We want to put a robotic arc-welding cell in the catalogue, for small fabrication shops that weld gates, machine frames and trailer parts in batches. It's a six-axis arm carrying its own welding kit, plus a powered turning frame in front that holds the work. We'd build about 100 a year. Aim for a works cost under €80,000, not counting the controller and welding source, which we buy in and which stand in their own cabinets.

The arm needs 2.4 m reach to the wrist centre and 120 kg payload, because the same arm will also go out as a handling robot. Take the load's centre as 250 mm out from the tool face and 100 mm to the side. Tool face to ISO 9409-1-125-6-M10. The three main axes should do at least 90°/s, and the arm has to reach all the way round. The wire should come back to within 1 mm. Work is up to 2.0 x 0.9 m; with its jig it weighs up to 300 kg, centred up to 200 mm off the turning axis. Half a turn in 4 s, please. Weld heat pulls frames out of true, and that mustn't jam the turning. Welding is 320 A at 40% duty, with 300 mm, 15 kg wire reels and a Euro-connector torch.

Customers have 400 V three-phase, M24 floor anchors and a hired forklift, so no single lift over 2.5 t, the whole cell under 3.5 t, and the turning unit within 5.5 m of floor length. Expect spatter, grinding dust and 5 to 40 °C. If the controls fail, each of the three main axes must run into a stop without wrecking a casting. Anyone pinned by the arm must be freed by hand with the drives off.

---

**What the brief asks of each axis**

1. The load's centre lies 450 mm from the wrist centre (200 mm to the tool face, 250 mm beyond) and 100 mm to the side. That is 120 × 9.81 × 0.46 = 540 N m on axes 4 and 5, and 120 N m on axis 6. With the arm level, the payload puts 120 × 9.81 × 1.75 = 2.1 kN m on axis 3. The work puts 300 × 9.81 × 0.2 = 590 N m on the turning frame, axis 7.

**Keeping the heavy drives off the elbow**

2. The arm has a 950 mm lower arm and a 1,300 mm forearm set 225 mm above the elbow. At 70° lean the reach is 188 + 893 + 1,319 = 2,400 mm.

3. I compare a motor at the elbow with a crank and parallel rod. The elbow drive, a 45 kg reducer and a 25 kg motor, would add 70 × 9.81 × 0.95 × sin 70° = 0.6 kN m to the shoulder. With the rod, both drives sit coaxially at the shoulder, and a counterweight can hang straight on the crank. I take the rod.

4. The counterweight is cast steel, about 220 kg at 0.7 m, and returns 1.5 kN m to axis 3.

5. I estimate up to 5.6 kN m of weight at the shoulder. Unaided, that exceeds the reducer's 3.1 kN m. A larger reducer would cost more and lose the shared size, so two spring cylinders pull from the elbow to the turret. Each gives 5.3 kN upright and 9.7 kN at 70°, where the pair returns 2 × 9.7 × 0.27 = 5.2 kN m. I estimate that at most 1.8 kN m is left for the drive in any pose.

**Seven drives from three motor sizes**

6. The cost aim decides this: axes 1, 2, 3 and 7 share one motor, and 2, 3 and 7 share one reducer.

| Axis | Needed | Motor × ratio, N m | Reducer, N m |
|---|---|---|---|
| 1 | acceleration | 16 × 169 = 2,700 | 1,960 |
| 2 | 1,800 N m | 16 × 185 = 2,960 | 3,100 |
| 3 | 2,100 − 1,500 N m, plus the arm's own weight | 2,960 | 3,100 |
| 4 | 540 N m | 9.5 × 71.5 = 680 | own spur gears |
| 5 | 540 N m | 9.5 × 84.2 = 800 | 230 × 3.37 = 775 |
| 6 | 120 N m | 3.2 × 81 = 260 | 245 |
| 7 | 590 N m | 2,960 | 3,100 |

7. For axis 1, I estimate 2,300 kg m² at full reach. The 4,900 N m peak brings that to 100°/s in 1.745 × 2,300 / 4,900 = 0.8 s.

8. The turret runs on one crossed roller bearing, 350 × 540 × 45. An estimated 10 kN m of tilt loads it with about 2 × 10 / 0.445 = 45 kN, against 473 kN static. The reducer's output reaches the base through a 1.5 mm S355 membrane, stiff in torsion but soft in tilt, so reducer and main bearing don't fight each other.

**Play at the wire**

9. The torch nozzle ends 500 mm from the wrist centre. Axes 4 and 5 end in spur meshes, whose play reaches the nozzle with no reducer to divide it. An eccentric bush swings the axis 4 gear case into mesh; at axis 5 the idler slides into both meshes. Each set mesh keeps 0.04 mm. That leaves 1.8 minutes at axis 4 and 4.3 at axis 5: 0.26 + 0.63 = 0.9 mm at the nozzle.

10. Only the five gears in these meshes have ground flanks, done by an outside firm. The rest run as hardened, which saves cost.

**Stops that leave a full turn**

11. A fixed 50 mm post at 432 mm radius, met by a lug 60 mm wide, would end the swing about 7° short on each side. This pin pivots on a cross shaft and leans 12° either way, so axis 1 keeps ±180°. I estimate 3.5 kJ in an overrun; the soft S355 pin bends and is replaced.

12. A toe of the lower arm meets a polyurethane block at each end of axis 2. At an estimated 90 kN the block sees 90,000 / (90 × 50) = 20 MPa. The crank lands on two buffers at the upper end of axis 3.

**A turning frame that weld pull mustn't bind**

13. Holding the frame from one end would put 300 × 9.81 × 1.49 = 4.4 kN m on a 60 mm journal: 207 MPa, reversing every turn. I support both ends.

14. Bolting the reducer rigidly to its cabinet would add a third support. Instead, frame and spindles run on two self-aligning bearings, and the drive hangs on the head spindle. A link 400 mm below the axis takes its torque: 3,000 / 0.4 = 7.5 kN at peak.

15. Frame and bed are welded hollow section, which serves both the mass limit and the cost. By weight alone the unit would slide at about 1,150 × 9.81 × 0.3 = 3.4 kN and tip at 11.3 × 0.46 / 1.17 = 4.4 kN on its axis, and a blow from arm or forklift can bring more. So an M16 bolt holds each of the four feet that stand on blocks, and an M24 floor anchor holds each block. At 10 kN on the axis, the two anchors on the side that lifts take (10 × 1.17 − 11.3 × 0.46) / 0.89 = 7.3 kN together.

**Current, cables and brakes**

16. A phenolic adapter insulates the torch. The return current, 320 × √0.4 = 202 A rms, leaves by a 400 A rotary coupling and two 50 mm² leads, past the bearings.

17. The robot's cables rise through axis 1. Those for axes 4 to 6 part at two bulkhead sockets at the shoulder, so the upper harness can be replaced alone. Phase wires lie in spatter-proof sleeves or a braid where they leave a housing. Two buttons held together release one brake, from a separate 24 V supply.

**Making, at 100 a year**

- Turret, arms, crank, rod and tilt housing: ductile iron. Base: grey iron. Wrist housing and gear case: aluminium. All are sand cast, since 100 a year repays patterns but not metal dies. They carry draft, and 4 mm of stock on most machined faces.
- Shafts, pins and hubs: turned, with seats ground where bearings or seals run.
- Lids, tube covers, cabinets and brackets: sheet, mostly laser-cut, bent or welded.
- Bed, frame and jig: sawn tube, MAG welded.
- Bought: motors, reducers, bearings, seals, buffers, feeder and torch.

**Assembly and service**

1. Fit the base with stop pin, panels and lower harness.
2. Add swing reducer, main bearing, turret and first motor.
3. Lower arm and crank go in together, then the shoulder reducers and motors.
4. Build the forearm aside, set its gear mesh and hang it on the elbow.
5. Fit rod, counterweight and spring cylinders. Jack screws in the cylinder caps hold the springs while the cylinders are hung or taken off.
6. Build the wrist aside, set its idler and bolt it on.
7. Mount the welding kit and the motor of axis 4, draw in the upper harness and close the covers.
8. Weld the bed, bolt it to its blocks and set up both cabinets. Draw the tail spindle back 12 mm, hang the frame, then lock the spindles. At the customer's, drill the floor through the blocks and set their anchors.

**Check against the brief**

- Reach: met, 2.4 m. Axes 2 and 3 reach their ends only when the other allows it.
- Payload: the motors of axes 4 to 6 and the gearboxes of 5 and 6 carry it by their ratings; the gears of axes 4 and 5, the bearing behind the tool face, and axes 2 and 3 are to be tested.
- Speed: 90°/s needs 15 × 185 = 2,775 rpm of the motors, below the 2,980 rpm at which 16 N m makes 5 kW; to be tested under load.
- All-round reach: met for the bare arm, missed with the welding hoses on, as axes 1, 4 and 6 then keep to about 120° either side of their rest pose. An overhead hose swivel could free axis 1, at extra cost: does the buyer need the full turn while welding, with all work on one side?
- Wire within 1 mm: missed at 40 °C, and not shown at 20 °C. The aluminium wrist then opens the meshes and may add 0.3 mm: 0.9 + 0.3 = 1.2 mm, and the reducers of axes 1 to 3 add their own play. Sprung split gears must take up the set meshes of axes 4 and 5; their width has to be worked out, as has the play of axes 1 to 3 at up to 2.9 m, and the wire's return tested.
- Work size: met, with a 2,328 × 1,000 mm opening. Seams at the far end of 2 m work need about 125° of axis 1, so the wrist must make up the rest; to be tested.
- Work load: met by the drive, 590 of the 1,500 N m to which its amplifier holds it in steady running; the frame's sag under it is to be tested.
- Half turn in 4 s: 3 s at 60°/s plus ramps; to be tested.
- Weld pull: the self-aligning bearings let the spindles tilt, but both spindles are locked endwise. Each 10 K by which the frame is warmer than the bed lengthens its 2.5 m by 0.3 mm, which loads the bearings. The tail end needs a bearing that slides; then to be tested.
- Welding current: met, 320 A against 350 A for the torch and 400 A for the coupling.
- Reel (300 mm, 15 kg), torch connector (Euro), tool face (six M10 on 125 mm), M24 anchors (26 mm holes) and 400 V (motors): met.
- Mass: met by estimate, 1,900 + 50 + 1,150 = 3,100 kg against 3.5 t. Heaviest lift about 1.95 t against 2.5 t, by four fork pockets.
- Floor length: met, 2,900 + 920 + 720 + 2 × 130 = 4,800 mm including floor cables, against 5.5 m.
- Stops: axes 1 and 2 to be tested. Axis 3 missed, as it has buffers only at its upper end. It needs a buffered stop at its lower end too, and crank and lower arm, which can meet first, need one at each end of the angle between them; the load on their castings has to be worked out.
- Freeing by hand: missed. The brakes open only as long as the 24 V hand supply is live; whether the arm can then be pushed clear through its reducers is to be tested. If the supply is dead nobody is freed, and an open brake can let the arm sink onto them. The motors of axes 1 to 3 need a brake lever and a hand crank that is on the shaft before the brake opens, 1,800 / 185 = 9.7 N m plus friction at axis 2, and will cost more. How lever and crank reach brake and shaft in the closed motors has to be worked out.
- Spatter, dust and temperature: to be tested.
- Cost: not costed; the sum has to be set against the €80,000 before release. Shared drives, welded tube and limited grinding serve it.

The model that follows doesn't yet have the missing stops, the brake levers and hand cranks, the split gears, the sliding tail bearing or the hose swivel. All but the swivel hold up its release; the swivel waits for the buyer's answer.

design.py (build123d, millimetres) builds the pieces and their assembly, and ends with product, the parts list, where each made piece names the folder of its shop programs. Its other words: bodies: what moves as one, the first standing still; joins: how the copies of a body hold; joints: a tree, each at 0 in the pose drawn; stops: copies that meet at the end of a range; loops: pins that close a linkage; couples: gears, screws, belts and cables; followers: pushed along until they touch; springs: their two ends; cables: drawn only; order: each copy with the way it comes from, and how far; show: about six seconds of the product at work; stands: false if it is held, hung or bolted down; mounted: what a wall, door or bench holds; pushed: stays until it is moved on; bends: pressed aside as the other moves; yearly: how many are made in a year; spec: the ratings, loads, sizes and flows of such a product; drives: what moves each axis; tools: tool points with their payload; harnesses: wires and cables with their ends, holds and runs, cut to length; tolerances: datums, sizes and fits that matter, by piece. Part 1 of 7:

FILE: design.py
"""Arc welding cell: a six-axis parallel-link robot (2.4 m, 120 kg) behind a headstock and tailstock positioner."""

import math
from bisect import bisect
from collections import namedtuple
from contextlib import contextmanager
from functools import cache
from itertools import accumulate

from build123d import *


# ---------------------------------------------------------------- axes and pose
SHOULDER_X, SHOULDER_Z = -188, 900
LOWER_ARM = 950
ROLL_Z = 225  # axis 4 above the elbow
FOREARM = 1300
FLANGE_X = -200
ROD_PIN = (390, -25)  # from the elbow, along and across the upper arm
LIFT, ROLL = 15, -20  # angles of axes 3 and 4
TABLE_X, TABLE_Y, TABLE_Z, TABLE_TILT = 92, -1530, 1166, -9  # the positioner's axis

# ---------------------------------------------------------------- shop standards
STOCK = 4  # on cast faces that are machined
DRAFT = 1.2
LEAD_IN = 0.6
PLAY = 0.05
PRESS = 0.04
SHRINK = 0.06  # hubs that go on hot
DOWEL_ROOM = 2  # along the slot of a second dowel
SEAT = 0.012  # k5, under the inner ring of a bearing
BACKLASH, SET_BACKLASH = 0.05, 0.02  # off each tooth: on fixed centres, and where the centres are set at assembly
PITCH = {3: 0.5, 4: 0.7, 5: 0.8, 6: 1, 8: 1.25, 10: 1.5, 12: 1.75, 16: 2, 24: 3}
GLAND_PITCH = 1.5  # EN 60423
RING_GROOVE = {3: (4, 2.3), 4: (5, 3.1)}  # O-ring cord: width and depth of its groove; 23% squeeze, 80% full
# Screws are of class 12.9. They, the lock nuts and the rod ends go in with thread locker.
# On or in aluminium they are tightened to M5 5, M6 9, M8 22, M10 45 and M12 78 N m only, 0.55 of what its threads bear.
# Flat joints of the gear rooms that have no O-ring get anaerobic sealant; faces that clamp, earth or carry welding current stay bare.
# Cut edges of painted pieces are brushed to a 0.3 break before painting; the break isn't drawn
CLEAR = {3: 3.4, 4: 4.5, 5: 5.5, 6: 6.6, 8: 9, 10: 11, 12: 13.5, 16: 17.5}
SINK = {5: 10, 6: 11, 8: 15, 10: 18, 12: 20, 16: 26}
CAP_HEAD = {3: (5.5, 2.5), 4: (7, 3), 5: (8.5, 4), 6: (10, 5), 8: (13, 6), 10: (16, 8), 12: (18, 10), 16: (24, 14)}  # ISO 4762: head, key
BUTTON_HEAD = {4: (7.6, 2.5), 6: (10.5, 4)}  # ISO 7380
WAYS = {"+X": (1, 0, 0), "-X": (-1, 0, 0), "+Y": (0, 1, 0), "-Y": (0, -1, 0), "+Z": (0, 0, 1), "-Z": (0, 0, -1)}
SIDES = ((-1, "-Y"), (1, "+Y"))
ZERO_PIN = 8  # each axis has a pair of reamed seats that a gauge pin or bridge enters at its zero only
MIDDLE = [(0, 0)]
LOW = (Align.CENTER, Align.CENTER, Align.MIN)
HIGH = (Align.CENTER, Align.CENTER, Align.MAX)


# ---------------------------------------------------------------- patterns and machined features
def polar(radius, angle, centre=(0, 0)):
    return (centre[0] + radius * math.cos(math.radians(angle)), centre[1] + radius * math.sin(math.radians(angle)))


def ring(circle, count, start=0, centre=(0, 0)):
    return [polar(circle / 2, start + 360 * k / count, centre) for k in range(count)]


def grid(us, vs):
    return [(u, v) for u in us for v in vs]


def plane(way, level=0, point=(0, 0)):
    """The plane that looks along way, at that level on its axis; point holds the other two coordinates."""
    if isinstance(way, Plane):
        return Plane(way.from_local_coords((*point, level)), way.x_dir, way.z_dir)
    origin = list(point)
    origin.insert("XYZ".index(way[1]), level)
    return Plane(tuple(origin), (0, 1, 0) if way[1] == "X" else (1, 0, 0), WAYS[way])


def at(way, level=0, point=(0, 0), turn=0):
    return plane(way, level, point).location * Rot(0, 0, turn)


Cut = namedtuple("Cut", "kind planes size depth above lead", defaults=(0, 0))


def feature(kind):
    """Features of one kind: they start on a face, go depth into the work and clear what stands up to above."""
    return lambda way, level, points, size, depth=0, above=0, lead=0: Cut(kind, [plane(way, level, p) for p in points], size, depth, above, lead)


faced, milled, bored, sunk, drilled, reamed, tapped, fine_tapped, slotted = map(feature, ("faced", "milled", "bored", "sunk", "drilled", "reamed", "tapped", "fine tapped", "slotted"))
back_faced = feature("back faced")  # a seat at the far end of a bore


def grooved(way, level, point, bore, cord):
    """The face groove of an O-ring."""
    return Cut("grooved", [plane(way, level, point)], (bore, cord), RING_GROOVE[cord][1])


def dowel_seats(way, level, pair, size, depth):
    """A reamed hole for the first dowel and, for the second, a slot that points at it: both carry torque, whatever their distance."""
    hole, slot = (plane(way, level, point).origin for point in pair)
    return [reamed(way, level, pair[:1], size, depth), slotted(Plane(slot, hole - slot, WAYS[way]), 0, MIDDLE, (size + DOWEL_ROOM, size), depth)]


def pitch_of(kind, size):
    return {"tapped": PITCH.get(size), "fine tapped": GLAND_PITCH}.get(kind)


def spun(profile):
    """A profile (radius, z) revolved about z."""
    with BuildPart() as solid:
        with BuildSketch(Plane.XZ):
            with BuildLine():
                Polyline(*profile, close=True)
            make_face()
        revolve(axis=Axis.Z)
    return solid.part


@cache
def cutter(kind, size, depth, above, lead):
    if kind in ("faced", "slotted"):
        with BuildPart() as room:
            with BuildSketch(Plane.XY.offset(-depth)):
                Rectangle(*size) if kind == "faced" else SlotOverall(max(size), min(size), rotation=90 * (size[1] > size[0]))
            extrude(amount=depth + above)
        return room.part
    if kind == "grooved":
        small, large = size[0] / 2, size[0] / 2 + RING_GROOVE[size[1]][0]
        return spun([(small, 0.1), (small, -depth), (large, -depth), (large, 0.1)])
    r, point = size / 2, math.tan(math.radians(31))
    mouth = [(r + lead, above + 0.1), (r + lead, 0), (r, -lead)] if lead else [(r, above + 0.1)]
    floor = [(0, -depth - r * point * (kind == "drilled"))]
    pitch = pitch_of(kind, size)
    if pitch or kind == "reamed":
        core, more = (r - pitch / 2, 3 * pitch) if pitch else (r - 0.125, 1)
        floor = [(core, -depth), (core, -depth - more), (0, -depth - more - core * point)]
    return spun([(0, above + 0.1), *mouth, (r, -depth), *floor])


def machine(cuts):
    """Takes the features off the part in hand."""
    for cut in cuts:
        add([p.location * cutter(cut.kind, *cut[2:]) for p in cut.planes], mode=Mode.SUBTRACT, clean=False)


# ---------------------------------------------------------------- outlines and bodies
def belt(discs):
    """The face inside a belt laid anticlockwise round discs (u, v, radius); a negative radius is a hollow corner."""
    pairs = list(zip(discs, discs[1:] + discs[:1]))
    normals = [math.degrees(math.atan2(b[1] - a[1], b[0] - a[0]) - math.acos((a[2] - b[2]) / math.dist(a[:2], b[:2]))) for a, b in pairs]
    with BuildSketch() as sketch:
        with BuildLine():
            for (a, b), here, after in zip(pairs, normals, normals[1:] + normals[:1]):
                Line(polar(a[2], here, a), polar(b[2], here, b))
                if b[2]:
                    turn = (after - here) % 360 - 360 * (b[2] < 0)
                    ThreePointArc(*(polar(b[2], here + turn * share, b) for share in (0, 0.5, 1)))
        make_face()
    return sketch.sketch


def outline(corners):
    """The face inside corners (u, v, radius), anticlockwise."""
    discs = []
    for a, b, c in zip(corners[-1:] + corners, corners, corners[1:] + corners[:1]):
        into, out = (math.degrees(math.atan2(q[1] - p[1], q[0] - p[0])) for p, q in ((a, b), (b, c)))
        turn = (out - into + 180) % 360 - 180
        radius = math.copysign(b[2], turn)
        discs.append((*polar(radius / math.cos(math.radians(turn / 2)), into + turn / 2 + 90, b), radius))
    return belt(discs)


def oblong(u0, u1, v0, v1, radius=0):
    return outline([(u0, v0, radius), (u1, v0, radius), (u1, v1, radius), (u0, v1, radius)])


def both_sides(half):
    return half + [(u, -v, r) for u, v, r in reversed(half)]


def disc(u, v, radius):
    with BuildSketch() as sketch:
        with Locations((u, v)):
            Circle(radius)
    return sketch.sketch


def slab(sketch, low, high, edge=0, axis="Y", parting=0, draft=DRAFT):
    """A cast block from low to high on the axis: widest at the parting, drafted both ways, its end edges rounded."""
    split = plane({"X": "+X", "Y": "-Y", "Z": "+Z"}[axis], parting)
    rises = (parting - low, high - parting) if axis == "Y" else (high - parting, parting - low)
    halves = []
    for rise, mirrored in zip(rises, (False, True)):
        if rise > 0:
            with BuildPart() as half:
                extrude(sketch, rise, taper=draft)
                if edge:
                    fillet(half.faces().sort_by(Axis.Z)[-1].edges(), edge)
            halves.append(half.part.mirror(Plane.XY) if mirrored else half.part)
    return split.location * sum(halves[1:], halves[0])


def prism(sketch, low, high, axis="Y"):
    with BuildPart() as solid:
        extrude(sketch, high - low)
    return (at("-Y", high) if axis == "Y" else at("+" + axis, low)) * solid.part


def rim(x, u0, u1, half, power):
    """A section across x: u0 to u1 wide on the parting and half to each side of it; power 2 is an ellipse, 6 nearly square."""
    middle, wide, lean, edges = (u0 + u1) / 2, (u1 - u0) / 2, min(0.05 * half, 0.3 * (u1 - u0)), []
    turns = [k * math.pi / 400 for k in range(401)]
    rise = [math.sin(t) ** (2 / power) if 0 < k < 400 else 0 for k, t in enumerate(turns)]
    for high in (half, -half):
        fine = [Vector(x, middle + (wide - lean * r) * math.copysign(abs(math.cos(t)) ** (2 / power), math.cos(t)), high * r) for t, r in zip(turns, rise)]
        run = [0, *accumulate((b - a).length for a, b in zip(fine, fine[1:]))]
        spots = [(bisect(run, s := run[-1] * k / 12) - 1, s) for k in range(1, 12)]
        points = [fine[0], *(fine[i] + (fine[i + 1] - fine[i]) * ((s - run[i]) / (run[i + 1] - run[i])) for i, s in spots), fine[-1]]
        ways = [Vector(0, -lean, way * high).normalized() * (run[-1] / 12) for way in (1, -1)]
        edges.append(Edge.make_spline(points, ways, parameters=list(range(13)), scale=False))
    return Wire(edges)


def flowing(rows, where, count=18):
    """A smooth body through rows (x, u0, u1, half, power), lofted at even steps on curves that never overshoot them."""
    steps = [math.hypot(b[0] - a[0], max(abs(v - u) for u, v in zip(a[1:4], b[1:4]))) for a, b in zip(rows, rows[1:])]
    rates = [[(v - u) / h for u, v in zip(a, b)] for a, b, h in zip(rows, rows[1:], steps)]
    slopes = [rates[0], *([2 * p * q / (p + q) if p * q > 0 else 0 for p, q in zip(a, b)] for a, b in zip(rates, rates[1:])), rates[-1]]
    sections = []
    for i in range(count):
        s, k = i * sum(steps) / (count - 1), 0
        while k < len(steps) - 1 and s > steps[k]:
            s, k = s - steps[k], k + 1
        t, h = s / steps[k], steps[k]
        sections.append(rim(*((1 + 2 * t) * (1 - t) ** 2 * a + t * (1 - t) ** 2 * h * p + t * t * (3 - 2 * t) * b + t * t * (t - 1) * h * q
                              for a, b, p, q in zip(rows[k], rows[k + 1], slopes[k], slopes[k + 1]))))
    return where.location * Solid.make_loft(sections)


Casting = namedtuple("Casting", "outside hollows bosses", defaults=((), ()))  # cores leave the hollows; bosses stand in them


def cast(casting, cuts=()):
    with BuildPart() as piece:
        add(casting.outside)
        for hollow in casting.hollows:
            add(hollow, mode=Mode.SUBTRACT)
        for boss in casting.bosses:
            add(boss)
        machine(cuts)
    return piece.part


Round = namedtuple("Round", "start outside inside", defaults=((),))  # steps (diameter, up to z) from start; inside, 0 is solid
# The five gears whose centres are set are hobbed with stock, and go out after hardening to have their flanks ground: 0.02 of run-out at most.
FLANK_QUALITY = "ISO 1328 grade 5"
Teeth = namedtuple("Teeth", "module count start end thinned", defaults=(BACKLASH,))


def contour(shape, lead=LEAD_IN):
    """The half section of a turned piece, with a lead-in on each outside corner."""
    sides = []
    for steps in (shape.outside, shape.inside or [(0, shape.outside[-1][1])]):
        starts = [shape.start] + [z for _, z in steps]
        sides.append([(d / 2, z) for (d, end), begin in zip(steps, starts) for z in (begin, end)])
    points = sides[0] + sides[1][::-1]
    edged = []
    for a, b, c in zip(points[-1:] + points, points, points[1:] + points[:1]):
        back, on = math.dist(a, b), math.dist(b, c)
        convex = (b[0] - a[0]) * (c[1] - b[1]) - (b[1] - a[1]) * (c[0] - b[0]) > 0
        if lead and convex and b[0] and min(back, on) > 2.2 * lead:
            edged += [tuple(v + (w - v) * lead / far for v, w in zip(b, to)) for to, far in ((a, back), (c, on))]
        else:
            edged.append(b)
    return edged


def tip(teeth):
    return teeth.module * (teeth.count + 2)


def centres(one, other):
    return one.module * (one.count + other.count) / 2


def heading(start, end):
    return math.degrees(math.atan2(end[1] - start[1], end[0] - start[0]))


def meshed(turn, one, other, direction):
    """The turn of the other gear, which lies in that direction from the one."""
    return direction + 180 + ((direction - turn) * one.count + 180) / other.count


def tooth_gaps(teeth):
    """All that lies round an involute gear of 20 degrees with a tooth on +x."""
    pitch = teeth.module * teeth.count / 2
    base, root, top = pitch * math.cos(math.radians(20)), pitch - 1.25 * teeth.module, pitch + 1.05 * teeth.module
    roll = lambda r: math.tan(math.acos(base / r)) - math.acos(base / r)
    half = lambda r: math.degrees((math.pi * teeth.module / 2 - teeth.thinned) / (2 * pitch) + roll(pitch) - roll(max(r, base)))
    flank = [(low, (low + high) / 2, high) for low, high in ((max(base, root), pitch), (pitch, top))]
    with BuildSketch() as sketch:
        Circle(top + teeth.module)
        edges = []
        for k in range(teeth.count):
            middle = 360 * k / teeth.count
            for side in (-1, 1):
                edges += [Edge.make_three_point_arc(*(polar(r, middle + side * half(r)) for r in arc)) for arc in flank]
                if base > root:
                    edges.append(Edge.make_line(polar(root, middle + side * half(root)), polar(base, middle + side * half(root))))
            edges.append(Edge.make_line(polar(top, middle - half(top)), polar(top, middle + half(top))))
            edges.append(Edge.make_line(polar(root, middle + half(root)), polar(root, middle + 360 / teeth.count - half(root))))
        make_face(edges, mode=Mode.SUBTRACT)
    return sketch.sketch


def turned(shape, cuts=(), teeth=None, keyway=None):
    """A turned piece with its teeth, its keyway (width, depth from the axis) and its holes."""
    with BuildPart() as piece:
        add(spun(contour(shape)))
        if teeth:
            add(prism(tooth_gaps(teeth), teeth.start, teeth.end, "Z"), mode=Mode.SUBTRACT, clean=False)
        if keyway:
            add(prism(oblong(0, keyway[1], -keyway[0] / 2, keyway[0] / 2), shape.start, shape.outside[-1][1], "Z"), mode=Mode.SUBTRACT, clean=False)
        machine(cuts)
    return piece.part


def plate(sketch, thickness, holes=(), windows=(), cuts=()):
    """A flat piece on z = 0 with cut holes (diameter, points) and windows."""
    with BuildPart() as piece:
        with BuildSketch():
            add(sketch)
            for diameter, points in holes:
                with Locations(*points):
                    Circle(diameter / 2, mode=Mode.SUBTRACT)
            for window in windows:
                add(window, mode=Mode.SUBTRACT)
        extrude(amount=thickness)
        machine(cuts)
    return piece.part


Fold = namedtuple("Fold", "legs angles width thickness radius")  # legs between the corners of the outer face; the first lies along x


def folded(fold, cuts=()):
    headings, outer = [0, *accumulate(fold.angles)], [(0, 0)]
    for leg, angle in zip(fold.legs, headings):
        outer.append(polar(leg, angle, outer[-1]))
    turns = [0, *fold.angles, 0]
    inner = [polar(fold.thickness / math.cos(math.radians(t / 2)), h + t / 2 + 90, p) for p, h, t in zip(outer, [0, *headings], turns)]
    corners = [(*p, (fold.radius + fold.thickness) * bool(t)) for p, t in zip(outer, turns)] + [(*p, fold.radius * bool(t)) for p, t in zip(inner, turns)][::-1]
    with BuildPart() as piece:
        add(prism(outline(corners), -fold.width / 2, fold.width / 2))
        machine(cuts)
    return piece.part


Tube = namedtuple("Tube", "wide high wall length")  # along x, about its middle


def sawn(tube, cuts=()):
    with BuildPart() as piece:
        with BuildSketch(Plane.YZ):
            RectangleRounded(tube.wide, tube.high, 2 * tube.wall)
            RectangleRounded(tube.wide - 2 * tube.wall, tube.high - 2 * tube.wall, tube.wall, mode=Mode.SUBTRACT)
        extrude(amount=tube.length / 2, both=True)
        machine(cuts)
    return piece.part


# ================================================================ bought drive units
# Brushless servo motors with brake and resolver: flange on z = 0, shaft along +z
Motor = namedtuple("Motor", "side length flange pilot circle screw shaft reach key cap")
LARGE = Motor(180, 262, 18, 114.3, 200, 12, 35, 55, (10, 20.8), 18)
MEDIUM = Motor(115, 250, 10, 95, 130, 8, 19, 40, (6, 12.3), 0)
SMALL = Motor(90, 170, 8, 80, 100, 6, 14, 30, (5, 9.3), 0)
PILOT_HIGH = 3.5
LARGE_SOCKETS, LARGE_SOCKET_Z, LARGE_SOCKET_Y = (47, -47), -232, 98  # power, resolver
MEDIUM_SOCKETS, SOCKET_HIGH = (18, -18), 10
MOTOR_SHARES = {"winding": (0.1, 0.62), "brake": (0.66, 0.8), "resolver": (0.84, 0.92)}  # of the length
MOTOR_ROOM, MOTOR_DRUM = 0.4, 0.23  # radii, of the side
MOTOR_CAP_SCREWS = ring(120, 4, 45)


def motor_screws(motor, centre=(0, 0)):
    return ring(motor.circle, 4, 45, centre)


def motor_holes(motor):
    return drilled("-Z", -motor.flange, motor_screws(motor), CLEAR[motor.screw], motor.flange)


def motor_ring(motor, name, bore):
    front, back = (-share * motor.length for share in MOTOR_SHARES[name])
    return turned(Round(back, [(2 * MOTOR_ROOM * motor.side, front)], [(bore, front)]))


def stator(motor):
    room, drum, head = MOTOR_ROOM * motor.side, MOTOR_DRUM * motor.side + 0.5, CAP_HEAD[motor.screw][0]
    front, back = (-share * motor.length for share in MOTOR_SHARES["winding"])
    end, journal = -MOTOR_SHARES["resolver"][1] * motor.length, motor.shaft / 2 + PLAY / 2
    with BuildPart() as case:
        with BuildSketch():
            Rectangle(motor.side, motor.side)
            Circle(0.64 * motor.side, mode=Mode.INTERSECT)
        extrude(amount=-motor.length)
        chamfer(case.faces().sort_by(Axis.Z)[0].edges(), motor.side / 30)
        with BuildSketch(Plane.XY.offset(-motor.flange)):
            with PolarLocations(motor.circle / 2 + head, 4, 45):
                SlotCenterToCenter(2 * head, head + 3)
        extrude(amount=-motor.length, mode=Mode.SUBTRACT)
        Cylinder(motor.pilot / 2 - PLAY / 2, PILOT_HIGH, align=LOW)
        if motor is LARGE:
            add(turned(Round(-motor.length - motor.cap - 3, [(24, -motor.length - motor.cap), (2 * room - 6, -motor.length)])))
            add([at("-Z", -motor.length - motor.cap, p) * button_screw(4, 2) for p in MOTOR_CAP_SCREWS])
            with Locations(*[at("+Y", LARGE_SOCKET_Y, (x, LARGE_SOCKET_Z)) for x in LARGE_SOCKETS]):
                Cylinder(13, 3 * SOCKET_HIGH, align=HIGH)
        if motor is MEDIUM:
            with Locations(*[(x, 0, -motor.length) for x in MEDIUM_SOCKETS]):
                Cylinder(10, SOCKET_HIGH, align=HIGH)
        add(spun([(0, PILOT_HIGH), (journal, PILOT_HIGH), (journal, front), (drum, front), (drum, back), (room, back), (room, end), (journal, end), (journal, end - 9), (0, end - 9)]), mode=Mode.SUBTRACT)
        machine([motor_holes(motor)])
    return case.part


def rotor(motor):
    front, back = (-share * motor.length for share in MOTOR_SHARES["winding"])
    wide, high = motor.key
    with BuildPart() as shaft:
        add(turned(Round(-MOTOR_SHARES["resolver"][1] * motor.length - 8.8, [(motor.shaft, back), (2 * MOTOR_DRUM * motor.side, front - 0.2), (motor.shaft, motor.reach)])))
        add(prism(oblong(0, high - 0.3, -wide / 2, wide / 2), motor.reach / 2, motor.reach - 2, "Z"))
    return shaft.part


# Cycloidal reducers with their own bearings and seals: output face on z = 0, motor toward +z
OUTPUT_SCREWS, CASE_SCREWS = ring(170, 12), ring(288, 8, 22.5)
REDUCER_SEAT, REDUCER_BACK, REDUCER_BORE, OUTPUT_PILOT = 115, 135, 256, 80
REDUCER_CASE = Round(15, [(REDUCER_BORE - PLAY, REDUCER_SEAT), (320, REDUCER_BACK), (250 - PLAY, 139)], [(215, 40), (235, 100), (215, 139)])
REDUCER_OUTPUT = Round(-4, [(OUTPUT_PILOT - PLAY, 0), (215 - PLAY, 40.1), (234, 99.9), (215 - PLAY, REDUCER_BACK)], [(0, 20), (42, REDUCER_BACK)])
REDUCER_INPUT = Round(21, [(41, 138), (55, 192)], [(0, 143), (LARGE.shaft - PRESS, 192)])  # the input gear comes loose, and goes hot onto the motor's keyed shaft
OUTPUT_HOLES = drilled("+Z", 118, OUTPUT_SCREWS, CLEAR[16], 118)
CASE_GROOVE, OUTPUT_GROOVES = grooved("+Z", REDUCER_BACK, (0, 0), 255, 3), [grooved("-Z", 0, (0, 0), bore, 3) for bore in (140, 192)]
LARGE_RING, MEDIUM_RING = (120, 4), (104, 4)  # O-rings under the motor flanges

SWING_OUTPUT_Z, SWING_DECK, SWING_HUB = 363, 465, 222
CROWN_SCREWS, CROWN_DOWELS, WHEEL_SCREWS = ring(200, 12), ring(200, 2, 15), ring(125, 6)
SWING_CASE_SCREWS = [polar(164, angle) for angle in range(115, 390, 30)]
SWING_CASE = Round(375, [(345, SWING_DECK), (304 - PLAY, 469)], [(260, 390), (290, 435), (260, 469)])
SWING_OUTPUT = Round(SWING_OUTPUT_Z, [(SWING_HUB, 366), (260 - PLAY, 390.1), (289, 434.9), (260 - PLAY, 450)], [(110, 400), (126, 420), (110, 450)])
SWING_GROOVE = grooved("+Z", SWING_DECK, (0, 0), 307, 3)
SWING_INPUT = Round(380, [(110 - PLAY, 400.1), (125, 419.9), (110 - PLAY, 451), (150, 472), (100 - PLAY, 477)], [(84, 477)])

TURN_FACE_X, TURN_SEAT, TURN_BACK, TURN_BORE, TURN_PILOT = -178, 28, 88, 124, 32
TURN_CASE_SCREWS, TURN_OUTPUT_SCREWS = ring(142, 8, 22.5), ring(62, 8, 22.5)
TURN_CASE = Round(8, [(160, TURN_SEAT), (TURN_BORE - PLAY, TURN_BACK)], [(104, 24), (114, 44), (104, 54), (SMALL.pilot, TURN_BACK)])
TURN_OUTPUT = Round(-3, [(TURN_PILOT - PLAY, 0), (104 - PLAY, 24.1), (113, 43.9), (104 - PLAY, 52)], [(0, 20), (20, 52)])
TURN_INPUT = Round(21, [(19, 54), (26, 82)], [(0, 57), (SMALL.shaft - PRESS / 2, 82)])  # loose too, and shrunk onto the motor's keyed shaft
TURN_CASE_HOLES = drilled("-Z", TURN_CASE.start, TURN_CASE_SCREWS, CLEAR[6], 20)

# Bevel gearbox of axis 5: the hollow output lies along x through the origin
BEVEL_SEAT, BEVEL_BACK, BEVEL_BODY, BEVEL_FLANGE = 165, 183, 112, 154
BEVEL_SCREWS = ring(136, 4)
BEVEL_CASE = Round(-52, [(BEVEL_BODY - PLAY, BEVEL_SEAT), (BEVEL_FLANGE, BEVEL_BACK)], [(0, 0), (34, 60), (80, 120), (34, 178), (MEDIUM.pilot, BEVEL_BACK)])
BEVEL_INPUT = Round(26, [(34 - PLAY, 60.1), (78, 119.9), (34 - PLAY, 176)], [(0, 142), (MEDIUM.shaft, 176)])
BEVEL_OUTPUT = Round(-50, [(50 - PLAY, -31.9), (72, -18.1), (50 - PLAY, 50)], [(30, 50)])
BEVEL_ROOM = Round(-60, [(50, -32), (74, -18), (50, 60)])
BEVEL_HOLES = drilled("+Z", BEVEL_BACK, BEVEL_SCREWS, CLEAR[8], 18)
BEND_KEYWAY = (8, 18.3)


def keyed_input(shape, motor):
    wide, high = motor.key
    with BuildPart() as shaft:
        add(turned(shape))
        add(prism(oblong(0, high, -wide / 2, wide / 2), shape.inside[0][1], shape.inside[1][1], "Z"), mode=Mode.SUBTRACT)
    return shaft.part


def make_reducer_case():
    return turned(REDUCER_CASE, [drilled("+Z", REDUCER_BACK, CASE_SCREWS, CLEAR[16], 20), CASE_GROOVE])


def make_reducer_output():
    return turned(REDUCER_OUTPUT, [sunk("+Z", REDUCER_BACK, OUTPUT_SCREWS, SINK[16], 17), OUTPUT_HOLES, *OUTPUT_GROOVES])


UNIT_THREADS = {
    "Swing reducer case": [tapped("+Z", SWING_DECK, SWING_CASE_SCREWS, 10, 22)],
    "Swing reducer output": [tapped("-Z", SWING_OUTPUT_Z, CROWN_SCREWS, 12, 25)],
    "Swing reducer input": [tapped("+Z", 472, WHEEL_SCREWS, 8, 14)],
    "Turn reducer case": [tapped("+Z", TURN_BACK, motor_screws(SMALL), 6, 14)],
    "Turn reducer output": [tapped("-Z", 0, TURN_OUTPUT_SCREWS, 8, 17)],
    "Bevel gearbox case": [tapped("+Z", BEVEL_BACK, motor_screws(MEDIUM), 8, 18)],
}


def make_bevel_gearbox_case():
    with BuildPart() as case:
        add(turned(BEVEL_CASE, [BEVEL_HOLES, *UNIT_THREADS["Bevel gearbox case"]]))
        add(at("+X") * spun(contour(BEVEL_ROOM, 0)), mode=Mode.SUBTRACT)
    return case.part


# ================================================================ bearings, seals and small standard parts
Bearing = namedtuple("Bearing", "bore outside wide")  # all
Taper = namedtuple("Taper", "cone cup cone_corner cup_corner roller count angle lean apex reach")  # from the data sheets
MAIN_BEARING = Bearing(350, 540, 45)
CRANK_BEARING = Bearing(150, 190, 20)
ROD_BEARING = Bearing(40, 80, 28)
ELBOW_BEARING, ELBOW_TAPER = Bearing(60, 110, 23.75), Taper(22, 19, 2, 1.5, 11.8, 19, 14.931, 13.126, -170.172, 187.151)
ROLL_BEARING, ROLL_TAPER = Bearing(100, 180, 37), Taper(34, 29, 3, 2.5, 18.8, 20, 15.996, 14.12, -259.299, 286.948)
EAR_BEARING = Bearing(35, 72, 23)
COUNTER_BEARING = Bearing(20, 47, 14)
COUNTER_RACEWAY, COUNTER_RIBS, COUNTER_ROLLERS, COUNTER_FLOAT = 26.5, (29.7, 38.8), (2.5, 11.5), 0.25  # NJ 204: inner and outer rib; from, to; end play at each rib
BEND_BEARING = Bearing(80, 110, 16)
PINION_BEARING = Bearing(30, 62, 20)
NEEDLE_BEARING = Bearing(15, 21, 12)
IDLER_BEARING = Bearing(80, 125, 22)
SPINDLE_BEARING = Bearing(60, 110, 27)


def housed(bearing):
    """The bore that takes the outer ring, N7."""
    return bearing.outside - 0.02


def race(bearing, outer, cuts=()):
    """One ring on z = 0; the inner one carries the rolling elements, drawn as a closed ring."""
    small, large, wide = bearing.bore / 2, bearing.outside / 2, bearing.wide
    middle, ball = (small + large) / 2, min(0.28 * (large - small), 0.3 * wide)
    with BuildPart() as part:
        if outer:
            add(turned(Round(0, [(2 * large, wide)], [(2 * middle + 1, wide)])))
        else:
            add(turned(Round(0, [(2 * middle - 1, wide)], [(2 * small, wide)])))
        with Locations((0, 0, wide / 2)):
            Torus(middle, ball + outer * PLAY, mode=Mode.SUBTRACT if outer else Mode.ADD)
        machine(cuts)
    return part.part


def cup(bearing, taper):
    """The outer ring of a taper roller bearing, its back on z = 0."""
    slope = math.tan(math.radians(taper.angle))
    with BuildPart() as part:
        Cylinder(bearing.outside / 2, taper.cup, align=LOW)
        fillet(part.edges().filter_by(GeomType.CIRCLE).sort_by(Axis.Z)[0], taper.cup_corner)
        Cone(0.04 - taper.apex * slope, 0.04 + (taper.cup - taper.apex) * slope, taper.cup, align=LOW, mode=Mode.SUBTRACT)
    return part.part


def cone(bearing, taper):
    """The inner ring with its rollers and their cage."""
    half = math.radians(taper.angle - taper.lean)
    slope, long, front = math.tan(math.radians(taper.lean) - half), 0.68 * taper.cone, bearing.wide - taper.cone
    low, high = bearing.wide - 0.87 * taper.cone, bearing.wide - 0.19 * taper.cone
    small, large = ((z - taper.apex) * slope + 0.05 for z in (low, high))
    cage, flare, sheet = (bearing.bore + bearing.outside) / 4 + 0.2 * taper.roller, 0.41 * taper.cone * math.tan(math.radians(taper.lean)), 0.12 * taper.roller
    with BuildPart() as part:
        with Locations((0, 0, (low + high) / 2)):
            Cone(cage - flare, cage + flare, 0.82 * taper.cone)
            Cone(cage - flare - sheet, cage + flare - sheet, 0.82 * taper.cone, mode=Mode.SUBTRACT)
        with Locations(*[Rot(0, 0, 360 * k / taper.count) * Pos(0, 0, taper.apex) * Rot(0, taper.lean, 0) * Pos(0, 0, taper.reach) for k in range(taper.count)]):
            Cone((taper.reach - long / 2) * math.tan(half), (taper.reach + long / 2) * math.tan(half), long)
        with BuildSketch(Plane.XZ):
            Polygon((bearing.bore / 2, front), (small + sheet, front), (small + sheet, low), (small, low), (large, high),
                    (large + 0.35 * taper.roller, high), (large + 0.35 * taper.roller, bearing.wide), (bearing.bore / 2, bearing.wide), align=None)
        revolve(axis=Axis.Z)
        fillet(part.edges().filter_by(GeomType.CIRCLE).group_by(Axis.Z)[-1].sort_by(SortBy.RADIUS)[0], taper.cone_corner)
    return part.part


def lip_seal(bore, outside, wide):
    small, large = bore / 2, outside / 2
    return spun([(small + 1, 0), (large, 0), (large, wide), (large - 2, wide), (large - 2, 2), (small + 3, 2), (small + 3, wide - 1), (small - 0.2, wide - 2)])


def o_ring(bore, cord):
    with BuildPart() as seal:
        Torus((bore + cord) / 2, cord / 2)
    return seal.part


def lock_nut(thread, outside, wide):
    """Slotted lock nut, DIN 981."""
    with BuildPart() as nut:
        add(turned(Round(0, [(outside, wide)], [(thread, wide)])))
        with PolarLocations(outside / 2, 4):
            Box(7, 8, wide, align=LOW, mode=Mode.SUBTRACT)
    return nut.part


def cap_screw(size, length):
    head, key = CAP_HEAD[size]
    with BuildPart() as screw:
        Cylinder(head / 2, size, align=LOW)
        chamfer(screw.edges().sort_by(Axis.Z)[-1], size / 10)
        Cylinder(size / 2, length, align=HIGH)
        with BuildSketch(Plane.XY.offset(size)):
            RegularPolygon(key / 2, 6, major_radius=False)
        extrude(amount=-0.55 * size, mode=Mode.SUBTRACT)
    return screw.part


def button_screw(size, length):
    head, key = BUTTON_HEAD[size]
    high = 0.55 * size
    with BuildPart() as screw:
        with BuildSketch(Plane.XZ):
            with BuildLine():
                Polyline((0.35 * size, high), (0, high), (0, -length), (size / 2, -length), (size / 2, 0), (head / 2, 0), (head / 2, 0.15 * high))
                RadiusArc((0.35 * size, high), (head / 2, 0.15 * high), head / 2)
            make_face()
        revolve(axis=Axis.Z)
        with BuildSketch(Plane.XY.offset(high)):
            RegularPolygon(key / 2, 6, major_radius=False)
        extrude(amount=-0.6 * high, mode=Mode.SUBTRACT)
    return screw.part


def hexagon(across, high, bore=0, shank=None):
    with BuildPart() as part:
        with BuildSketch():
            RegularPolygon(across / 2, 6, major_radius=False)
            if bore:
                Circle(bore / 2, mode=Mode.SUBTRACT)
        extrude(amount=high)
        if shank:
            Cylinder(shank[0] / 2, shank[1], align=HIGH)
    return part.part


def parallel_key(wide, high, long):
    """DIN 6885 A, lying along y."""
    with BuildPart() as key:
        with BuildSketch():
            SlotOverall(long, wide, rotation=90)
        extrude(amount=high)
    return key.part


CLIP_BAND, CLIP_FOOT, CLIP_WIDE, CLIP_TAB = 2, 1.6, 15, 9


def clip_centre(bundle):
    return (bundle / 2 + CLIP_BAND + CLIP_TAB, 0, bundle / 2 + CLIP_BAND)


def p_clip(bundle):
    x, _, z = clip_centre(bundle)
    with BuildPart() as clip:
        add(plate(oblong(-CLIP_TAB, x, -CLIP_WIDE / 2, CLIP_WIDE / 2), CLIP_FOOT, [(CLEAR[6], MIDDLE)]))
        with Locations(at("+Y", 0, (x, z))):
            Cylinder(z - 0.1, CLIP_WIDE)
            Cylinder(bundle / 2, CLIP_WIDE, mode=Mode.SUBTRACT)
    return clip.part


def gland(thread, cable):
    """Drawn open; its dome nut closes the seal onto the cable."""
    with BuildPart() as part:
        add(hexagon(thread + 3, 5, shank=(thread, 8)))
        add(turned(Round(5, [(thread, 18)])))
        Cylinder(cable / 2, 40, mode=Mode.SUBTRACT)
    return part.part


def make_oil_plug():
    with BuildPart() as plug:
        add(turned(Round(-10, [(12, 0), (17, 3)])))
        add(Pos(0, 0, -3) * hexagon(6, 6), mode=Mode.SUBTRACT)
    return plug.part


def make_set_screw():
    with BuildPart() as screw:
        add(turned(Round(-SET_SCREW, [(SET_SCREW, 0)])))
        add(Pos(0, 0, -4) * hexagon(5, 5), mode=Mode.SUBTRACT)
    return screw.part


def make_standoff_washer():
    return turned(Round(0, [(6, STANDOFF_WASHER)], [(3.2, STANDOFF_WASHER)]))


def make_standoff():
    with BuildPart() as standoff:
        add(hexagon(5.5, STANDOFF, shank=(3, 5)))
        machine([sunk("+Z", STANDOFF, MIDDLE, 3, 6)])
    return standoff.part


SET_SCREW = 10  # thread and length
CRANK_DAMPER, WRIST_DAMPER = Round(-16, [(12, 0), (75, 55)]), Round(-10, [(6, 0), (20, 15)])
GUIDE_BUSH = Round(-24, [(39 + 2 * PRESS, 0), (47, 2)], [(35.1, 2)])
COVER_SPACER, END_WASHER, WRIST_WASHER = Round(0, [(10, 18)], [(5.3, 18)]), Round(0, [(44, 4)], [(13.5, 4)]), Round(0, [(24, 2.5)], [(13, 2.5)])
CLAMP_HANDLE = Round(0, [(18, 15), (25, 85)], [(8 - 2 * PRESS, 40), (0, 85)])
CASE_DOWEL, TOOL_DOWEL_PIN, SWING_DOWEL, CRANK_DOWEL = Round(0, [(8, 20)]), Round(0, [(10, 20)]), Round(0, [(10, 24)]), Round(0, [(12, 32)])
TOOTHED_WASHER, LUG_TONGUE = 0.7, 1  # thicknesses under an earth screw
EARTH_WASHER = Round(0, [(11, TOOTHED_WASHER)], [(6.4, TOOTHED_WASHER)])
PLAIN_WASHER = 2  # thick; they spread a screw's load on plastic
ARM_WASHER, ADAPTER_WASHER = (Round(0, [(outer, PLAIN_WASHER)], [(hole, PLAIN_WASHER)]) for hole, outer in ((8.4, 24), (10.5, 20)))

# ================================================================ base and axis 1
BASE_SKIRT, BASE_DECK, BEARING_Z = 10, 255, 295
MEMBRANE_THICK = 1.5
MEMBRANE_Z, BEARING_TOP = BEARING_Z - MEMBRANE_THICK, BEARING_Z + MAIN_BEARING.wide
BASE_PLAN = both_sides([(-430, -364, 330), (168, -364, 20), (185, -290, 15), (547, -250, 20)])
BASE_ROOM = both_sides([(-406, -340, 306), (146, -340, 20), (165, -268, 30), (524, -228, 20)])
COLLAR = [(0, BASE_SKIRT), (350, BASE_SKIRT), (345, BASE_DECK), (323, 292), (321, 322), (318, 325), (283, 325), (281, 286), (216, 286), (215, MEMBRANE_Z + STOCK), (0, MEMBRANE_Z + STOCK)]
COLLAR_ROOM = [(0, 200), (312, 200), (308, 241), (295, 256), (165, 256), (160, 360), (0, 360)]
TAIL_SLOPE = 58
TAIL = Plane((464, 0, 134), (0, 1, 0), (math.sin(math.radians(TAIL_SLOPE)), 0, math.cos(math.radians(TAIL_SLOPE))))
TAIL_WALL, TAIL_WINDOW, PANEL_Y = 20, (414, 512, -48, 48, 15), 174  # a panel to each side of the stop pin's pier
ANCHORS, FOOT_RADIUS, FOOT_HIGH = [(222, -335), (222, 335), (-495, 0)], 45, 45
FEET = [(110, 272, -385, -230, 46), (110, 272, 230, 385, 46), (-543, -410, -72, 72, 20)]
FOOT_RIB, FOOT_RIB_Y, FOOT_RIB_SLOPE = (-518, -410, -13, 13, 8), 53, [(-530, 84, 0), (-497, 101, 0), (-412, 266, 0), (-530, 266, 0)]
# The stop pin stands on a cross shaft in a well of the pier. The turret's lug leans it over against the well's lip, so axis 1 has a full turn.
# An overrun at full speed and reach brings 3.5 kJ: the pin bends 23 degrees over the lip, at 60 to 100 kN, and is renewed. Well and shaft
STOP_X, STOP_PIVOT_Z, STOP_LEAN, STOP_BAR = 432, 70, 12, 50
STOP_PIN, STOP_WAIST = Round(-30, [(STOP_BAR, 222), (36, 280), (STOP_BAR, 296)]), 258  # from the pivot; the shank tapers up to the waist
STOP_BORE, STOP_SHAFT_END = 24, 60
STOP_SHAFT, STOP_SHAFT_CUTS = Round(-56, [(STOP_BORE + PRESS, STOP_SHAFT_END)]), [tapped("+Z", STOP_SHAFT_END, MIDDLE, 10, 20)]  # the thread takes a puller
STOP_PIN_CUTS = [drilled("+X", STOP_BAR / 2, MIDDLE, STOP_BORE + 0.25, STOP_BAR + 1)]
PIER, WELL_HALF, WELL_WIDE, WELL_LIP = (STOP_X - 58, 516, -102, 102, 20), 26, 75, (195, 215)
BELLOWS, BELLOWS_WALL = [(82, 0), (74, 0), (66, 16), (58, 9), (50, 25), (42, 18), (33, 31), (STOP_BAR / 2 - 0.3, 31)], 3  # radius, height
BASE_RIB, BASE_RIB_TOP = (105, 155, -350, 350), 40
BASE_BUNDLE, TRUNK_BUNDLE, ARM_BUNDLE, BRANCH_BUNDLE = 19, 19, 12, 7
LEAD_BUNDLE, LEAD_Z = 4, 10  # the leads of motor 6, to each side of the tube's middle
BASE_CLIP, EARTH_AT = (130, -clip_centre(BASE_BUNDLE)[0]), (130, -70)
INNER_SCREWS, OUTER_SCREWS = ring(385, 12, 15), [polar(252.5, middle + side * angle) for middle in (0, 180) for side in (1, -1) for angle in (12, 42, 72)]  # the bearing is drilled to order
UNIT_THREADS["Main bearing outer ring"] = [tapped("+Z", MAIN_BEARING.wide, OUTER_SCREWS, 12, MAIN_BEARING.wide)]
MAIN_BEARING_HOLES = drilled("+Z", MAIN_BEARING.wide, INNER_SCREWS, CLEAR[12], MAIN_BEARING.wide)
BRIM_DOWELS = ring(385, 2)
PANEL_SCREWS = grid((-58, 58), (-98, 0, 98))
BASE_CUTS = [
    milled("-Z", 0, ANCHORS, 2 * FOOT_RADIUS + 4, 0, STOCK),
    milled("+Z", MEMBRANE_Z, MIDDLE, 440, 0, STOCK),
    milled("+Z", MEMBRANE_Z, MIDDLE, MAIN_BEARING.bore, 2),
    tapped("+Z", MEMBRANE_Z, INNER_SCREWS, 12, 27),
    reamed("+Z", MEMBRANE_Z, BRIM_DOWELS, 10, 15),
    reamed("+X", PIER[1], [(0, STOP_PIVOT_Z)], STOP_BORE, PIER[1] - PIER[0] + 2),
    reamed("+Y", 321, [(0, 308)], ZERO_PIN, 12, 2),
    sunk("+Z", FOOT_HIGH, ANCHORS, 48, 2),
    sunk("-Z", 0, ANCHORS, 26, FOOT_HIGH),
    tapped("+Z", BASE_RIB_TOP, [BASE_CLIP, EARTH_AT], 6, 14),
    tapped(TAIL, 0, [(u + side * PANEL_Y, v) for side, _ in SIDES for u, v in PANEL_SCREWS], 6, 11),
]


def stop_well():
    lean = math.radians(STOP_LEAN)
    lip = [((z - STOP_PIVOT_Z) * math.tan(lean) + STOP_BAR / 2 / math.cos(lean) + PLAY, z) for z in WELL_LIP]
    half = [(WELL_WIDE, 0), (WELL_WIDE, WELL_LIP[0] - 30), *lip, (WELL_WIDE, BASE_DECK)]
    with BuildPart() as well:
        add(prism(outline([(side * y, z, 0) for side in (1, -1) for y, z in half[::side]]), STOP_X - WELL_HALF, STOP_X + WELL_HALF, "X"))
        add(slab(oblong(STOP_X - WELL_HALF, STOP_X + WELL_HALF, -WELL_WIDE, WELL_WIDE), BASE_DECK, BASE_DECK + 30, 0, "Z", BASE_DECK))
    return well.part


@cache
def base_casting():
    with BuildPart() as outside:
        add(slab(outline(BASE_PLAN), BASE_SKIRT, BASE_DECK, 10, "Z", BASE_SKIRT))
        split(bisect_by=TAIL, keep=Keep.BOTTOM)
        add(spun(COLLAR))
        add(slab(oblong(*PIER), BASE_SKIRT, BASE_DECK, 4, "Z", BASE_SKIRT))
        for side, _ in SIDES:
            add(Pos(0, side * FOOT_RIB_Y) * (slab(oblong(*FOOT_RIB), BASE_SKIRT, BASE_DECK - 12, 0, "Z", BASE_SKIRT) - prism(outline(FOOT_RIB_SLOPE), -20, 20)))
        for foot, anchor in zip(FEET, ANCHORS):
            add(slab(oblong(*foot), BASE_SKIRT, FOOT_HIGH, 5, "Z", BASE_SKIRT))
            add(slab(disc(*anchor, FOOT_RADIUS), -STOCK, BASE_SKIRT, 0, "Z", BASE_SKIRT, 5))
    with BuildPart() as room:
        add(slab(outline(BASE_ROOM), -50, BASE_DECK - 25, 12, "Z", BASE_SKIRT))
        split(bisect_by=TAIL.offset(-TAIL_WALL), keep=Keep.BOTTOM)
        add(prism(oblong(PIER[0], PIER[1] + 50, *PIER[2:]), BASE_SKIRT, BASE_DECK, "Z"), mode=Mode.SUBTRACT)
        add([spun(COLLAR_ROOM), stop_well()])
        add([Pos(0, side * PANEL_Y) * slab(oblong(*TAIL_WINDOW), BASE_SKIRT, BASE_DECK, 0, "Z", BASE_SKIRT) for side, _ in SIDES])
    return Casting(outside.part, [room.part], [prism(oblong(*BASE_RIB), BASE_SKIRT + 2, BASE_RIB_TOP, "Z")])


def make_base():
    return cast(base_casting(), BASE_CUTS)


def stop_pin_section():
    points = contour(STOP_PIN)
    shoulder = points.index((STOP_PIN.outside[1][0] / 2, STOP_PIN.outside[0][1]))
    return [*points[:shoulder - 2], (STOP_BAR / 2, points[shoulder][1]), (points[shoulder][0], STOP_WAIST), *points[shoulder + 1:]]


def make_stop_shaft():
    return turned(STOP_SHAFT, STOP_SHAFT_CUTS)


def make_stop_pin():
    with BuildPart() as pin:
        add(spun(stop_pin_section()))
        machine(STOP_PIN_CUTS)
    return pin.part


LID, PANEL = 3, 5  # sheet of the small covers and of the connector plate
GASKET, GASKET_SET = 2, 1.6
CONNECTOR_PLATE, PANEL_WINDOW = (-68, 68, -110, 110, 10), (-46, 46, -90, 90, 12)
POWER_SOCKET_AT, SIGNAL_SOCKET_AT, BRAKE_BOARD_AT = (-19, 0), (26, 20), (0, 10)  # the brake board has the far panel
POWER_SOCKET_SCREWS = grid((-16, 16), (-65, 65))  # Han 24 B bulkhead housing
BRAKE_BOARD, BRAKE_BOARD_SCREWS = (-36, 36, -62, 62, 2), grid((-31, 31), (-42, 42))
# A brake opens by hand only while its button and the middle one are both held. They lie under a rubber skin, sunk in a guard
BRAKE_BUTTONS, ENABLE_BUTTON = grid((-18, 0, 18), (-50, 50)), (4, 0)
BUTTONS, BUTTON_SKIN, SKIN_SET, GUARD_THICK, GUARD_SCREWS = [*BRAKE_BUTTONS, ENABLE_BUTTON], 1, 0.85, 3, grid((-28, 28), (-28, 28))
BOARD, STANDOFF, STANDOFF_WASHER = 1.6, 8, 0.5  # the washers keep the buttons clear of the skin


def moved(points, by):
    return [(u + by[0], v + by[1]) for u, v in points]


CONNECTOR_PLATE_CUTS = [tapped("+Z", PANEL, points, size, PANEL + 2) for size, points in ((4, moved(POWER_SOCKET_SCREWS, POWER_SOCKET_AT)), (3, ring(36, 4, 45, SIGNAL_SOCKET_AT)))]
BRAKE_PLATE_CUTS = [tapped("+Z", PANEL, moved(points, BRAKE_BOARD_AT), size, PANEL + 2) for size, points in ((4, GUARD_SCREWS), (3, BRAKE_BOARD_SCREWS))]
POWER_SOCKET_HOLES = drilled("+Z", 5, POWER_SOCKET_SCREWS, CLEAR[4], 5)
SIGNAL_SOCKET_HOLES = drilled("+Z", 3, ring(36, 4, 45), CLEAR[3], 3)


def make_connector_plate():
    holes = [(CLEAR[6], PANEL_SCREWS), (23, [SIGNAL_SOCKET_AT])]
    return plate(oblong(*CONNECTOR_PLATE), PANEL, holes, [Pos(*POWER_SOCKET_AT) * oblong(-18, 18, -56, 56, 2)], CONNECTOR_PLATE_CUTS)


def make_brake_plate():
    return plate(oblong(*CONNECTOR_PLATE), PANEL, [(CLEAR[6], PANEL_SCREWS), (10, moved(BUTTONS, BRAKE_BOARD_AT))], cuts=BRAKE_PLATE_CUTS)


def make_panel_gasket():
    return plate(oblong(*CONNECTOR_PLATE), GASKET, [(CLEAR[6], PANEL_SCREWS)], [oblong(*PANEL_WINDOW)])


def make_button_skin():
    return plate(oblong(*BRAKE_BOARD), BUTTON_SKIN, [(CLEAR[4], GUARD_SCREWS)])


def make_button_guard():
    return plate(oblong(*BRAKE_BOARD), GUARD_THICK, [(CLEAR[4], GUARD_SCREWS), (14, BUTTONS)])


def make_power_socket():
    """With the hood of the floor cable locked on."""
    with BuildPart() as socket:
        add(plate(oblong(-22, 22, -70, 70, 4), 5, cuts=[POWER_SOCKET_HOLES]))
        add(prism(oblong(-17, 17, -55, 55, 2), -12, 0, "Z"))
        add(slab(oblong(-21, 21, -59, 59, 6), 5, 92, 3, "Z", 5))
        add(prism(oblong(-25, 25, -45, 45, 3), 20, 34, "Z"))
        with Locations(at("-Y", -55, (0, 65))):
            Cylinder(16, 32, align=LOW)
    return socket.part


def make_signal_socket():
    with BuildPart() as socket:
        add(plate(oblong(-17, 17, -17, 17, 3), 3, cuts=[SIGNAL_SOCKET_HOLES]))
        add(turned(Round(-12, [(22, 24)], [(0, 10), (18, 24)])))
    return socket.part


def make_brake_board():
    return plate(oblong(*BRAKE_BOARD), BOARD, [(3.2, BRAKE_BOARD_SCREWS)])


# The membrane is a hat: stiff in torsion, while its flat crown and brim yield to tilt and, at 90 kN/mm, to offset.
# Two dowels centre it on the bearing and two on the reducer, one of each pair in a slot.
# The bearing's outer ring has 0.1 all round in the turret, and is screwed last
MEMBRANE_HOLE, MEMBRANE_CROWN, MEMBRANE_FOOT, MEMBRANE_BRIM, MEMBRANE_BEND = 112, 137, 145, 208, 6
MEMBRANE_HIGH = SWING_OUTPUT_Z - BEARING_Z
MEMBRANE_CUTS = [drilled("+Z", MEMBRANE_THICK, INNER_SCREWS, CLEAR[12], 4), drilled("-Z", MEMBRANE_HIGH, CROWN_SCREWS, CLEAR[12], 4),
                 *dowel_seats("+Z", MEMBRANE_THICK, BRIM_DOWELS, 10, 2), *dowel_seats("+Z", MEMBRANE_HIGH + MEMBRANE_THICK, CROWN_DOWELS, 10, 2)]
CROWN_RING_BORE, CROWN_RING_THICK = 170, 4


def membrane_section():
    t, r, high = MEMBRANE_THICK, MEMBRANE_BEND, MEMBRANE_HIGH
    shift = t * math.tan(math.atan2(high, MEMBRANE_FOOT - MEMBRANE_CROWN) / 2)
    return outline([(MEMBRANE_HOLE / 2, high, 0), (MEMBRANE_CROWN, high, r), (MEMBRANE_FOOT, 0, r + t), (MEMBRANE_BRIM, 0, 0), (MEMBRANE_BRIM, t, 0),
                    (MEMBRANE_FOOT + shift, t, r), (MEMBRANE_CROWN + shift, high + t, r + t), (MEMBRANE_HOLE / 2, high + t, 0)])

def make_membrane():
    with BuildPart() as membrane:
        revolve(Plane.XZ * membrane_section(), Axis.Z)
        machine(MEMBRANE_CUTS)
    return membrane.part


def make_crown_ring():
    return plate(disc(0, 0, SWING_HUB / 2), CROWN_RING_THICK, [(CROWN_RING_BORE, MIDDLE), (CLEAR[12], CROWN_SCREWS), (CLEAR[10], CROWN_DOWELS)])


SWING_WHEEL_TEETH, SWING_PINION_TEETH = Teeth(2.5, 116, 472, 495), Teeth(2.5, 24, 470, 497)
SWING_MOTOR_ANGLE = 70
SWING_MOTOR_AT, SWING_MOTOR_Z = polar(centres(SWING_WHEEL_TEETH, SWING_PINION_TEETH), SWING_MOTOR_ANGLE), 524
WHEEL_WEB_Z = 488
SWING_WHEEL = Round(472, [(tip(SWING_WHEEL_TEETH), 495)], [(100, WHEEL_WEB_Z), (250, 495)])
SWING_WHEEL_CUTS = [drilled("+Z", WHEEL_WEB_Z, WHEEL_SCREWS, CLEAR[8], 17)]
SWING_PINION = Round(470, [(tip(SWING_PINION_TEETH), 497)], [(LARGE.shaft - PRESS, 497)])  # goes on hot
FLOOR_Z = 520
CABLE_TUBE = Round(368, [(78, 502), (80 - PLAY, FLOOR_Z), (88, FLOOR_Z + 3)], [(72, FLOOR_Z + 3)])


def make_swing_wheel():
    return turned(SWING_WHEEL, SWING_WHEEL_CUTS, SWING_WHEEL_TEETH)


def make_swing_pinion():
    return turned(SWING_PINION, teeth=SWING_PINION_TEETH, keyway=LARGE.key)


def make_cable_tube():
    return turned(CABLE_TUBE)


# ================================================================ turret and shoulder
SHOULDER = (SHOULDER_X, SHOULDER_Z)
HUB_Y, CHEEK_IN, CHEEK_OUT, RING_Y = 210, 265, 342, 350
SEAT_Y = HUB_Y + REDUCER_SEAT
CHEEK = [(*SHOULDER, 232), (-222, 566, 62), (80, 566, 62), (60, 752, 80)]
CHEEK_POCKET, POCKET_Y, REDUCER_BOSS = [(x, z, r - 26) for x, z, r in CHEEK], 306, 166
CHEEK_RING = [(0, 0), (228, 0), (221, RING_Y + STOCK), (193, RING_Y + STOCK), (191, SEAT_Y + STOCK), (0, SEAT_Y + STOCK)]
CHEEK_RECESS, CHEEK_BOSS = 392, (38, 717, 36)
NECK_RADIUS, FLANGE_RADIUS, FLANGE_LOW, FLANGE_HIGH = 233, 315, 335, 389
NECK_ROOM = [(0, 150), (214, 290), (214, 362), (200, 385), (200, 452), (190, SWING_DECK - STOCK), (148, SWING_DECK - STOCK), (148, 500), (0, 500)]
NECK_GROOVE, GROOVE_END = [(175, 440), (200, 440), (204, 452), (204, 480), (198, 486), (180, 486), (175, 480)], 115
NECK_SLOPE = 30
NECK_FACE = Plane((188, 0, 488), (0, 1, 0), (math.sin(math.radians(NECK_SLOPE)), 0, math.cos(math.radians(NECK_SLOPE))))
NECK_LID, NECK_LID_SCREWS = [(-165, 40, 6), (-120, -8, 100), (-45, -44, 150), (45, -44, 150), (120, -8, 100), (165, 40, 6)], [(-115, 18), (115, 18), (0, -30)]
SHELF, SHELF_HALF = (-352, -150, 488, 540, 12), 200
BALANCER_Y, BALANCER_Z = 275, 1170
BALANCER_AT = (SHOULDER_X, BALANCER_Z)
HORN, HORN_IN = [(SHOULDER_X + 18, BALANCER_Z + 17, 14), (SHOULDER_X - 18, BALANCER_Z + 17, 14), (SHOULDER_X - 60, 1085, 15), (SHOULDER_X + 60, 1085, 15)], 228
GLAND_AT, GLANDS = (-200, 620), [(15, 0), (-15, 0)]  # power, resolver
GLAND_SCREWS = grid((-42, 42), (-29, 29))
POCKET_SCREWS = [polar(208, angle) for angle in (26, 72, 108, 154)]
MEASURE_BOARD_AT, MEASURE_BOARD, MEASURE_SCREWS = (-290, 0), (-36, 36, -105, 105, 2), grid((-31, 31), (-100, 100)) + [(-31, 0)]
CELL_AT, CELL_HOLES = (-9, -52), grid((-8.5, 8.5), (0,))  # of a CR123A holder
BOARD_WALL_SCREWS, BRACKET_SCREWS = grid((-322, -250), (-150, 150)), grid((-120, -80), (-63,))
# Each cheek stands on a sill that carries it in over the neck. Beside the board box the sill is narrower: there the shelf spreads under it,
# and the cheek's front rim runs out on it in a gusset. The far sill leaves room for the motor of axis 1 and for the mill that faces its pad,
# and there a corbel lies under the floor
SILL_Z, SILL_HAUNCH, SILL_STEP_X = 560, 25, -214
SILL = [(120, FLOOR_Z, 0), (CHEEK_OUT, FLOOR_Z, 0), (CHEEK_OUT, SILL_Z + SILL_HAUNCH, 0), (POCKET_Y, SILL_Z + SILL_HAUNCH, 0), (POCKET_Y - SILL_HAUNCH, SILL_Z, 20), (190, SILL_Z, 10)]
GUSSET_TOE, GUSSET_KNEE, GUSSET_TOP = (SHELF_HALF + 4, FLOOR_Z), (245, 620), (CHEEK_IN, 740)
SHELF_SPREAD = both_sides([(-305, 10 - SHELF_HALF, 0), (-250, -245, 20), (SHELF[1] + 10, -245, 0)])
SWING_MOTOR_WAY, CORBEL, CORBEL_Y = (SWING_MOTOR_AT[0] - 150, NECK_RADIUS, 0, CHEEK_IN, 25), (-140, 110, 470, 530, 20), 325
# Just past the upper end of axis 3 the crank's underside lands flat on two buffers, which stand on a sloping seat.
# A web ties the seat to the near sill, behind the oil plug
CRANK_STOP_AT, CRANK_STOP_SLOPE, CRANK_STOP_PLAN, CRANK_DAMPERS = (91, 0, 546), 20, (53, 129, -88, 65, 30), grid((-50, 27), (0,))
CRANK_STOP_WEB = (88, 122, -190, -50)
CRANK_STOP = Plane(CRANK_STOP_AT, (0, 1, 0), (math.sin(math.radians(CRANK_STOP_SLOPE)), 0, math.cos(math.radians(CRANK_STOP_SLOPE))))
# The lug bears the stop pin's 100 kN with 160 MPa, half of what its iron yields at
STOP_LUG_TOP = 360
STOP_LUG = [(-460, 322, 4), (-348, 322, 4), (-334, 332, 4), (-285, 332, 3), (-285, STOP_LUG_TOP, 3), (-460, STOP_LUG_TOP, 12)]
STOP_LUG_PLAN = both_sides([(-470, -30, 0), (-395, -30, 40), (-290, -95, 0)])
SPARE_THREADS = [tapped("+Z", FLANGE_HIGH, [(-256, 0)], 10, 19), tapped("+Z", STOP_LUG_TOP, [(-336, 0)], 6, 12)]  # screws keep them clean
STOP_BLOCK_THREADS = [tapped(plane("+X").rotated((0, 0, angle)), FLANGE_RADIUS - 1, [(0, 347)], 10, 18, 1) for angle in range(-150, 151, 15)]  # for blocks that narrow the swing
# Just past each end of axis 2 a toe of the lower arm meets a block buffer on a bracket of the near cheek. Arm, payload, rotor and weight
# bring 1.3 kJ at full speed: the block gives 30 of its 80 mm, in 10 degrees, at up to 90 kN or 20 MPa
SHOULDER_RANGE, SHOULDER_STOP, TOE_SPREAD = 70, 70.5, 35
ARM_DAMPER, DAMPER_HIGH, DAMPER_PLATE, DAMPER_SCREWS = (-45, 45, -25, 25, 4), 80, 10, grid((0,), (-12, 12))
DAMPER_HALF, DAMPER_RADIUS, DAMPER_Y = (DAMPER_HIGH + DAMPER_PLATE) / 2, 180, -234
BRACKET_THICK, STOP_BRACKET_Y, STOP_BRACKET_REACH, STOP_BRACKET_IN = 42, -212, 227, 134  # a driver passes inside it to the flange
STOP_BRACKET = (DAMPER_HALF, DAMPER_HALF + BRACKET_THICK, -STOP_BRACKET_REACH, ARM_DAMPER[1] - DAMPER_RADIUS)
DAMPER_SEATS = [Pos(SHOULDER_X, 0, SHOULDER_Z) * Rot(0, -side * (SHOULDER_STOP + TOE_SPREAD), 0) * at(way, side * DAMPER_HALF, (DAMPER_Y, -DAMPER_RADIUS), 90) for side, way in ((-1, "+X"), (1, "-X"))]
DAMPER_HOLES = [drilled(Plane(seat * at("-Z")), BRACKET_THICK, DAMPER_SCREWS, CLEAR[8], BRACKET_THICK + 1) for seat in DAMPER_SEATS]
UNIT_THREADS["Damper plate"] = [tapped("-Z", 0, DAMPER_SCREWS, 8, DAMPER_PLATE)]
TOE_Y, TOE_TOP, TOE_BOTTOM = -260, -128, -222
TOE_POCKET, TOE_POCKET_Y = [(-58, -200, 10), (58, -200, 10), (22, -148, 10), (-22, -148, 10)], -225
TOE_FLANK = DAMPER_HALF + (DAMPER_Y + ARM_DAMPER[3]) * math.tan(math.radians(DRAFT))
TOE = [(side * (-z * math.tan(math.radians(TOE_SPREAD)) - TOE_FLANK / math.cos(math.radians(TOE_SPREAD))), z, 7) for side, z in ((-1, TOE_BOTTOM), (1, TOE_BOTTOM), (1, TOE_TOP), (-1, TOE_TOP))]
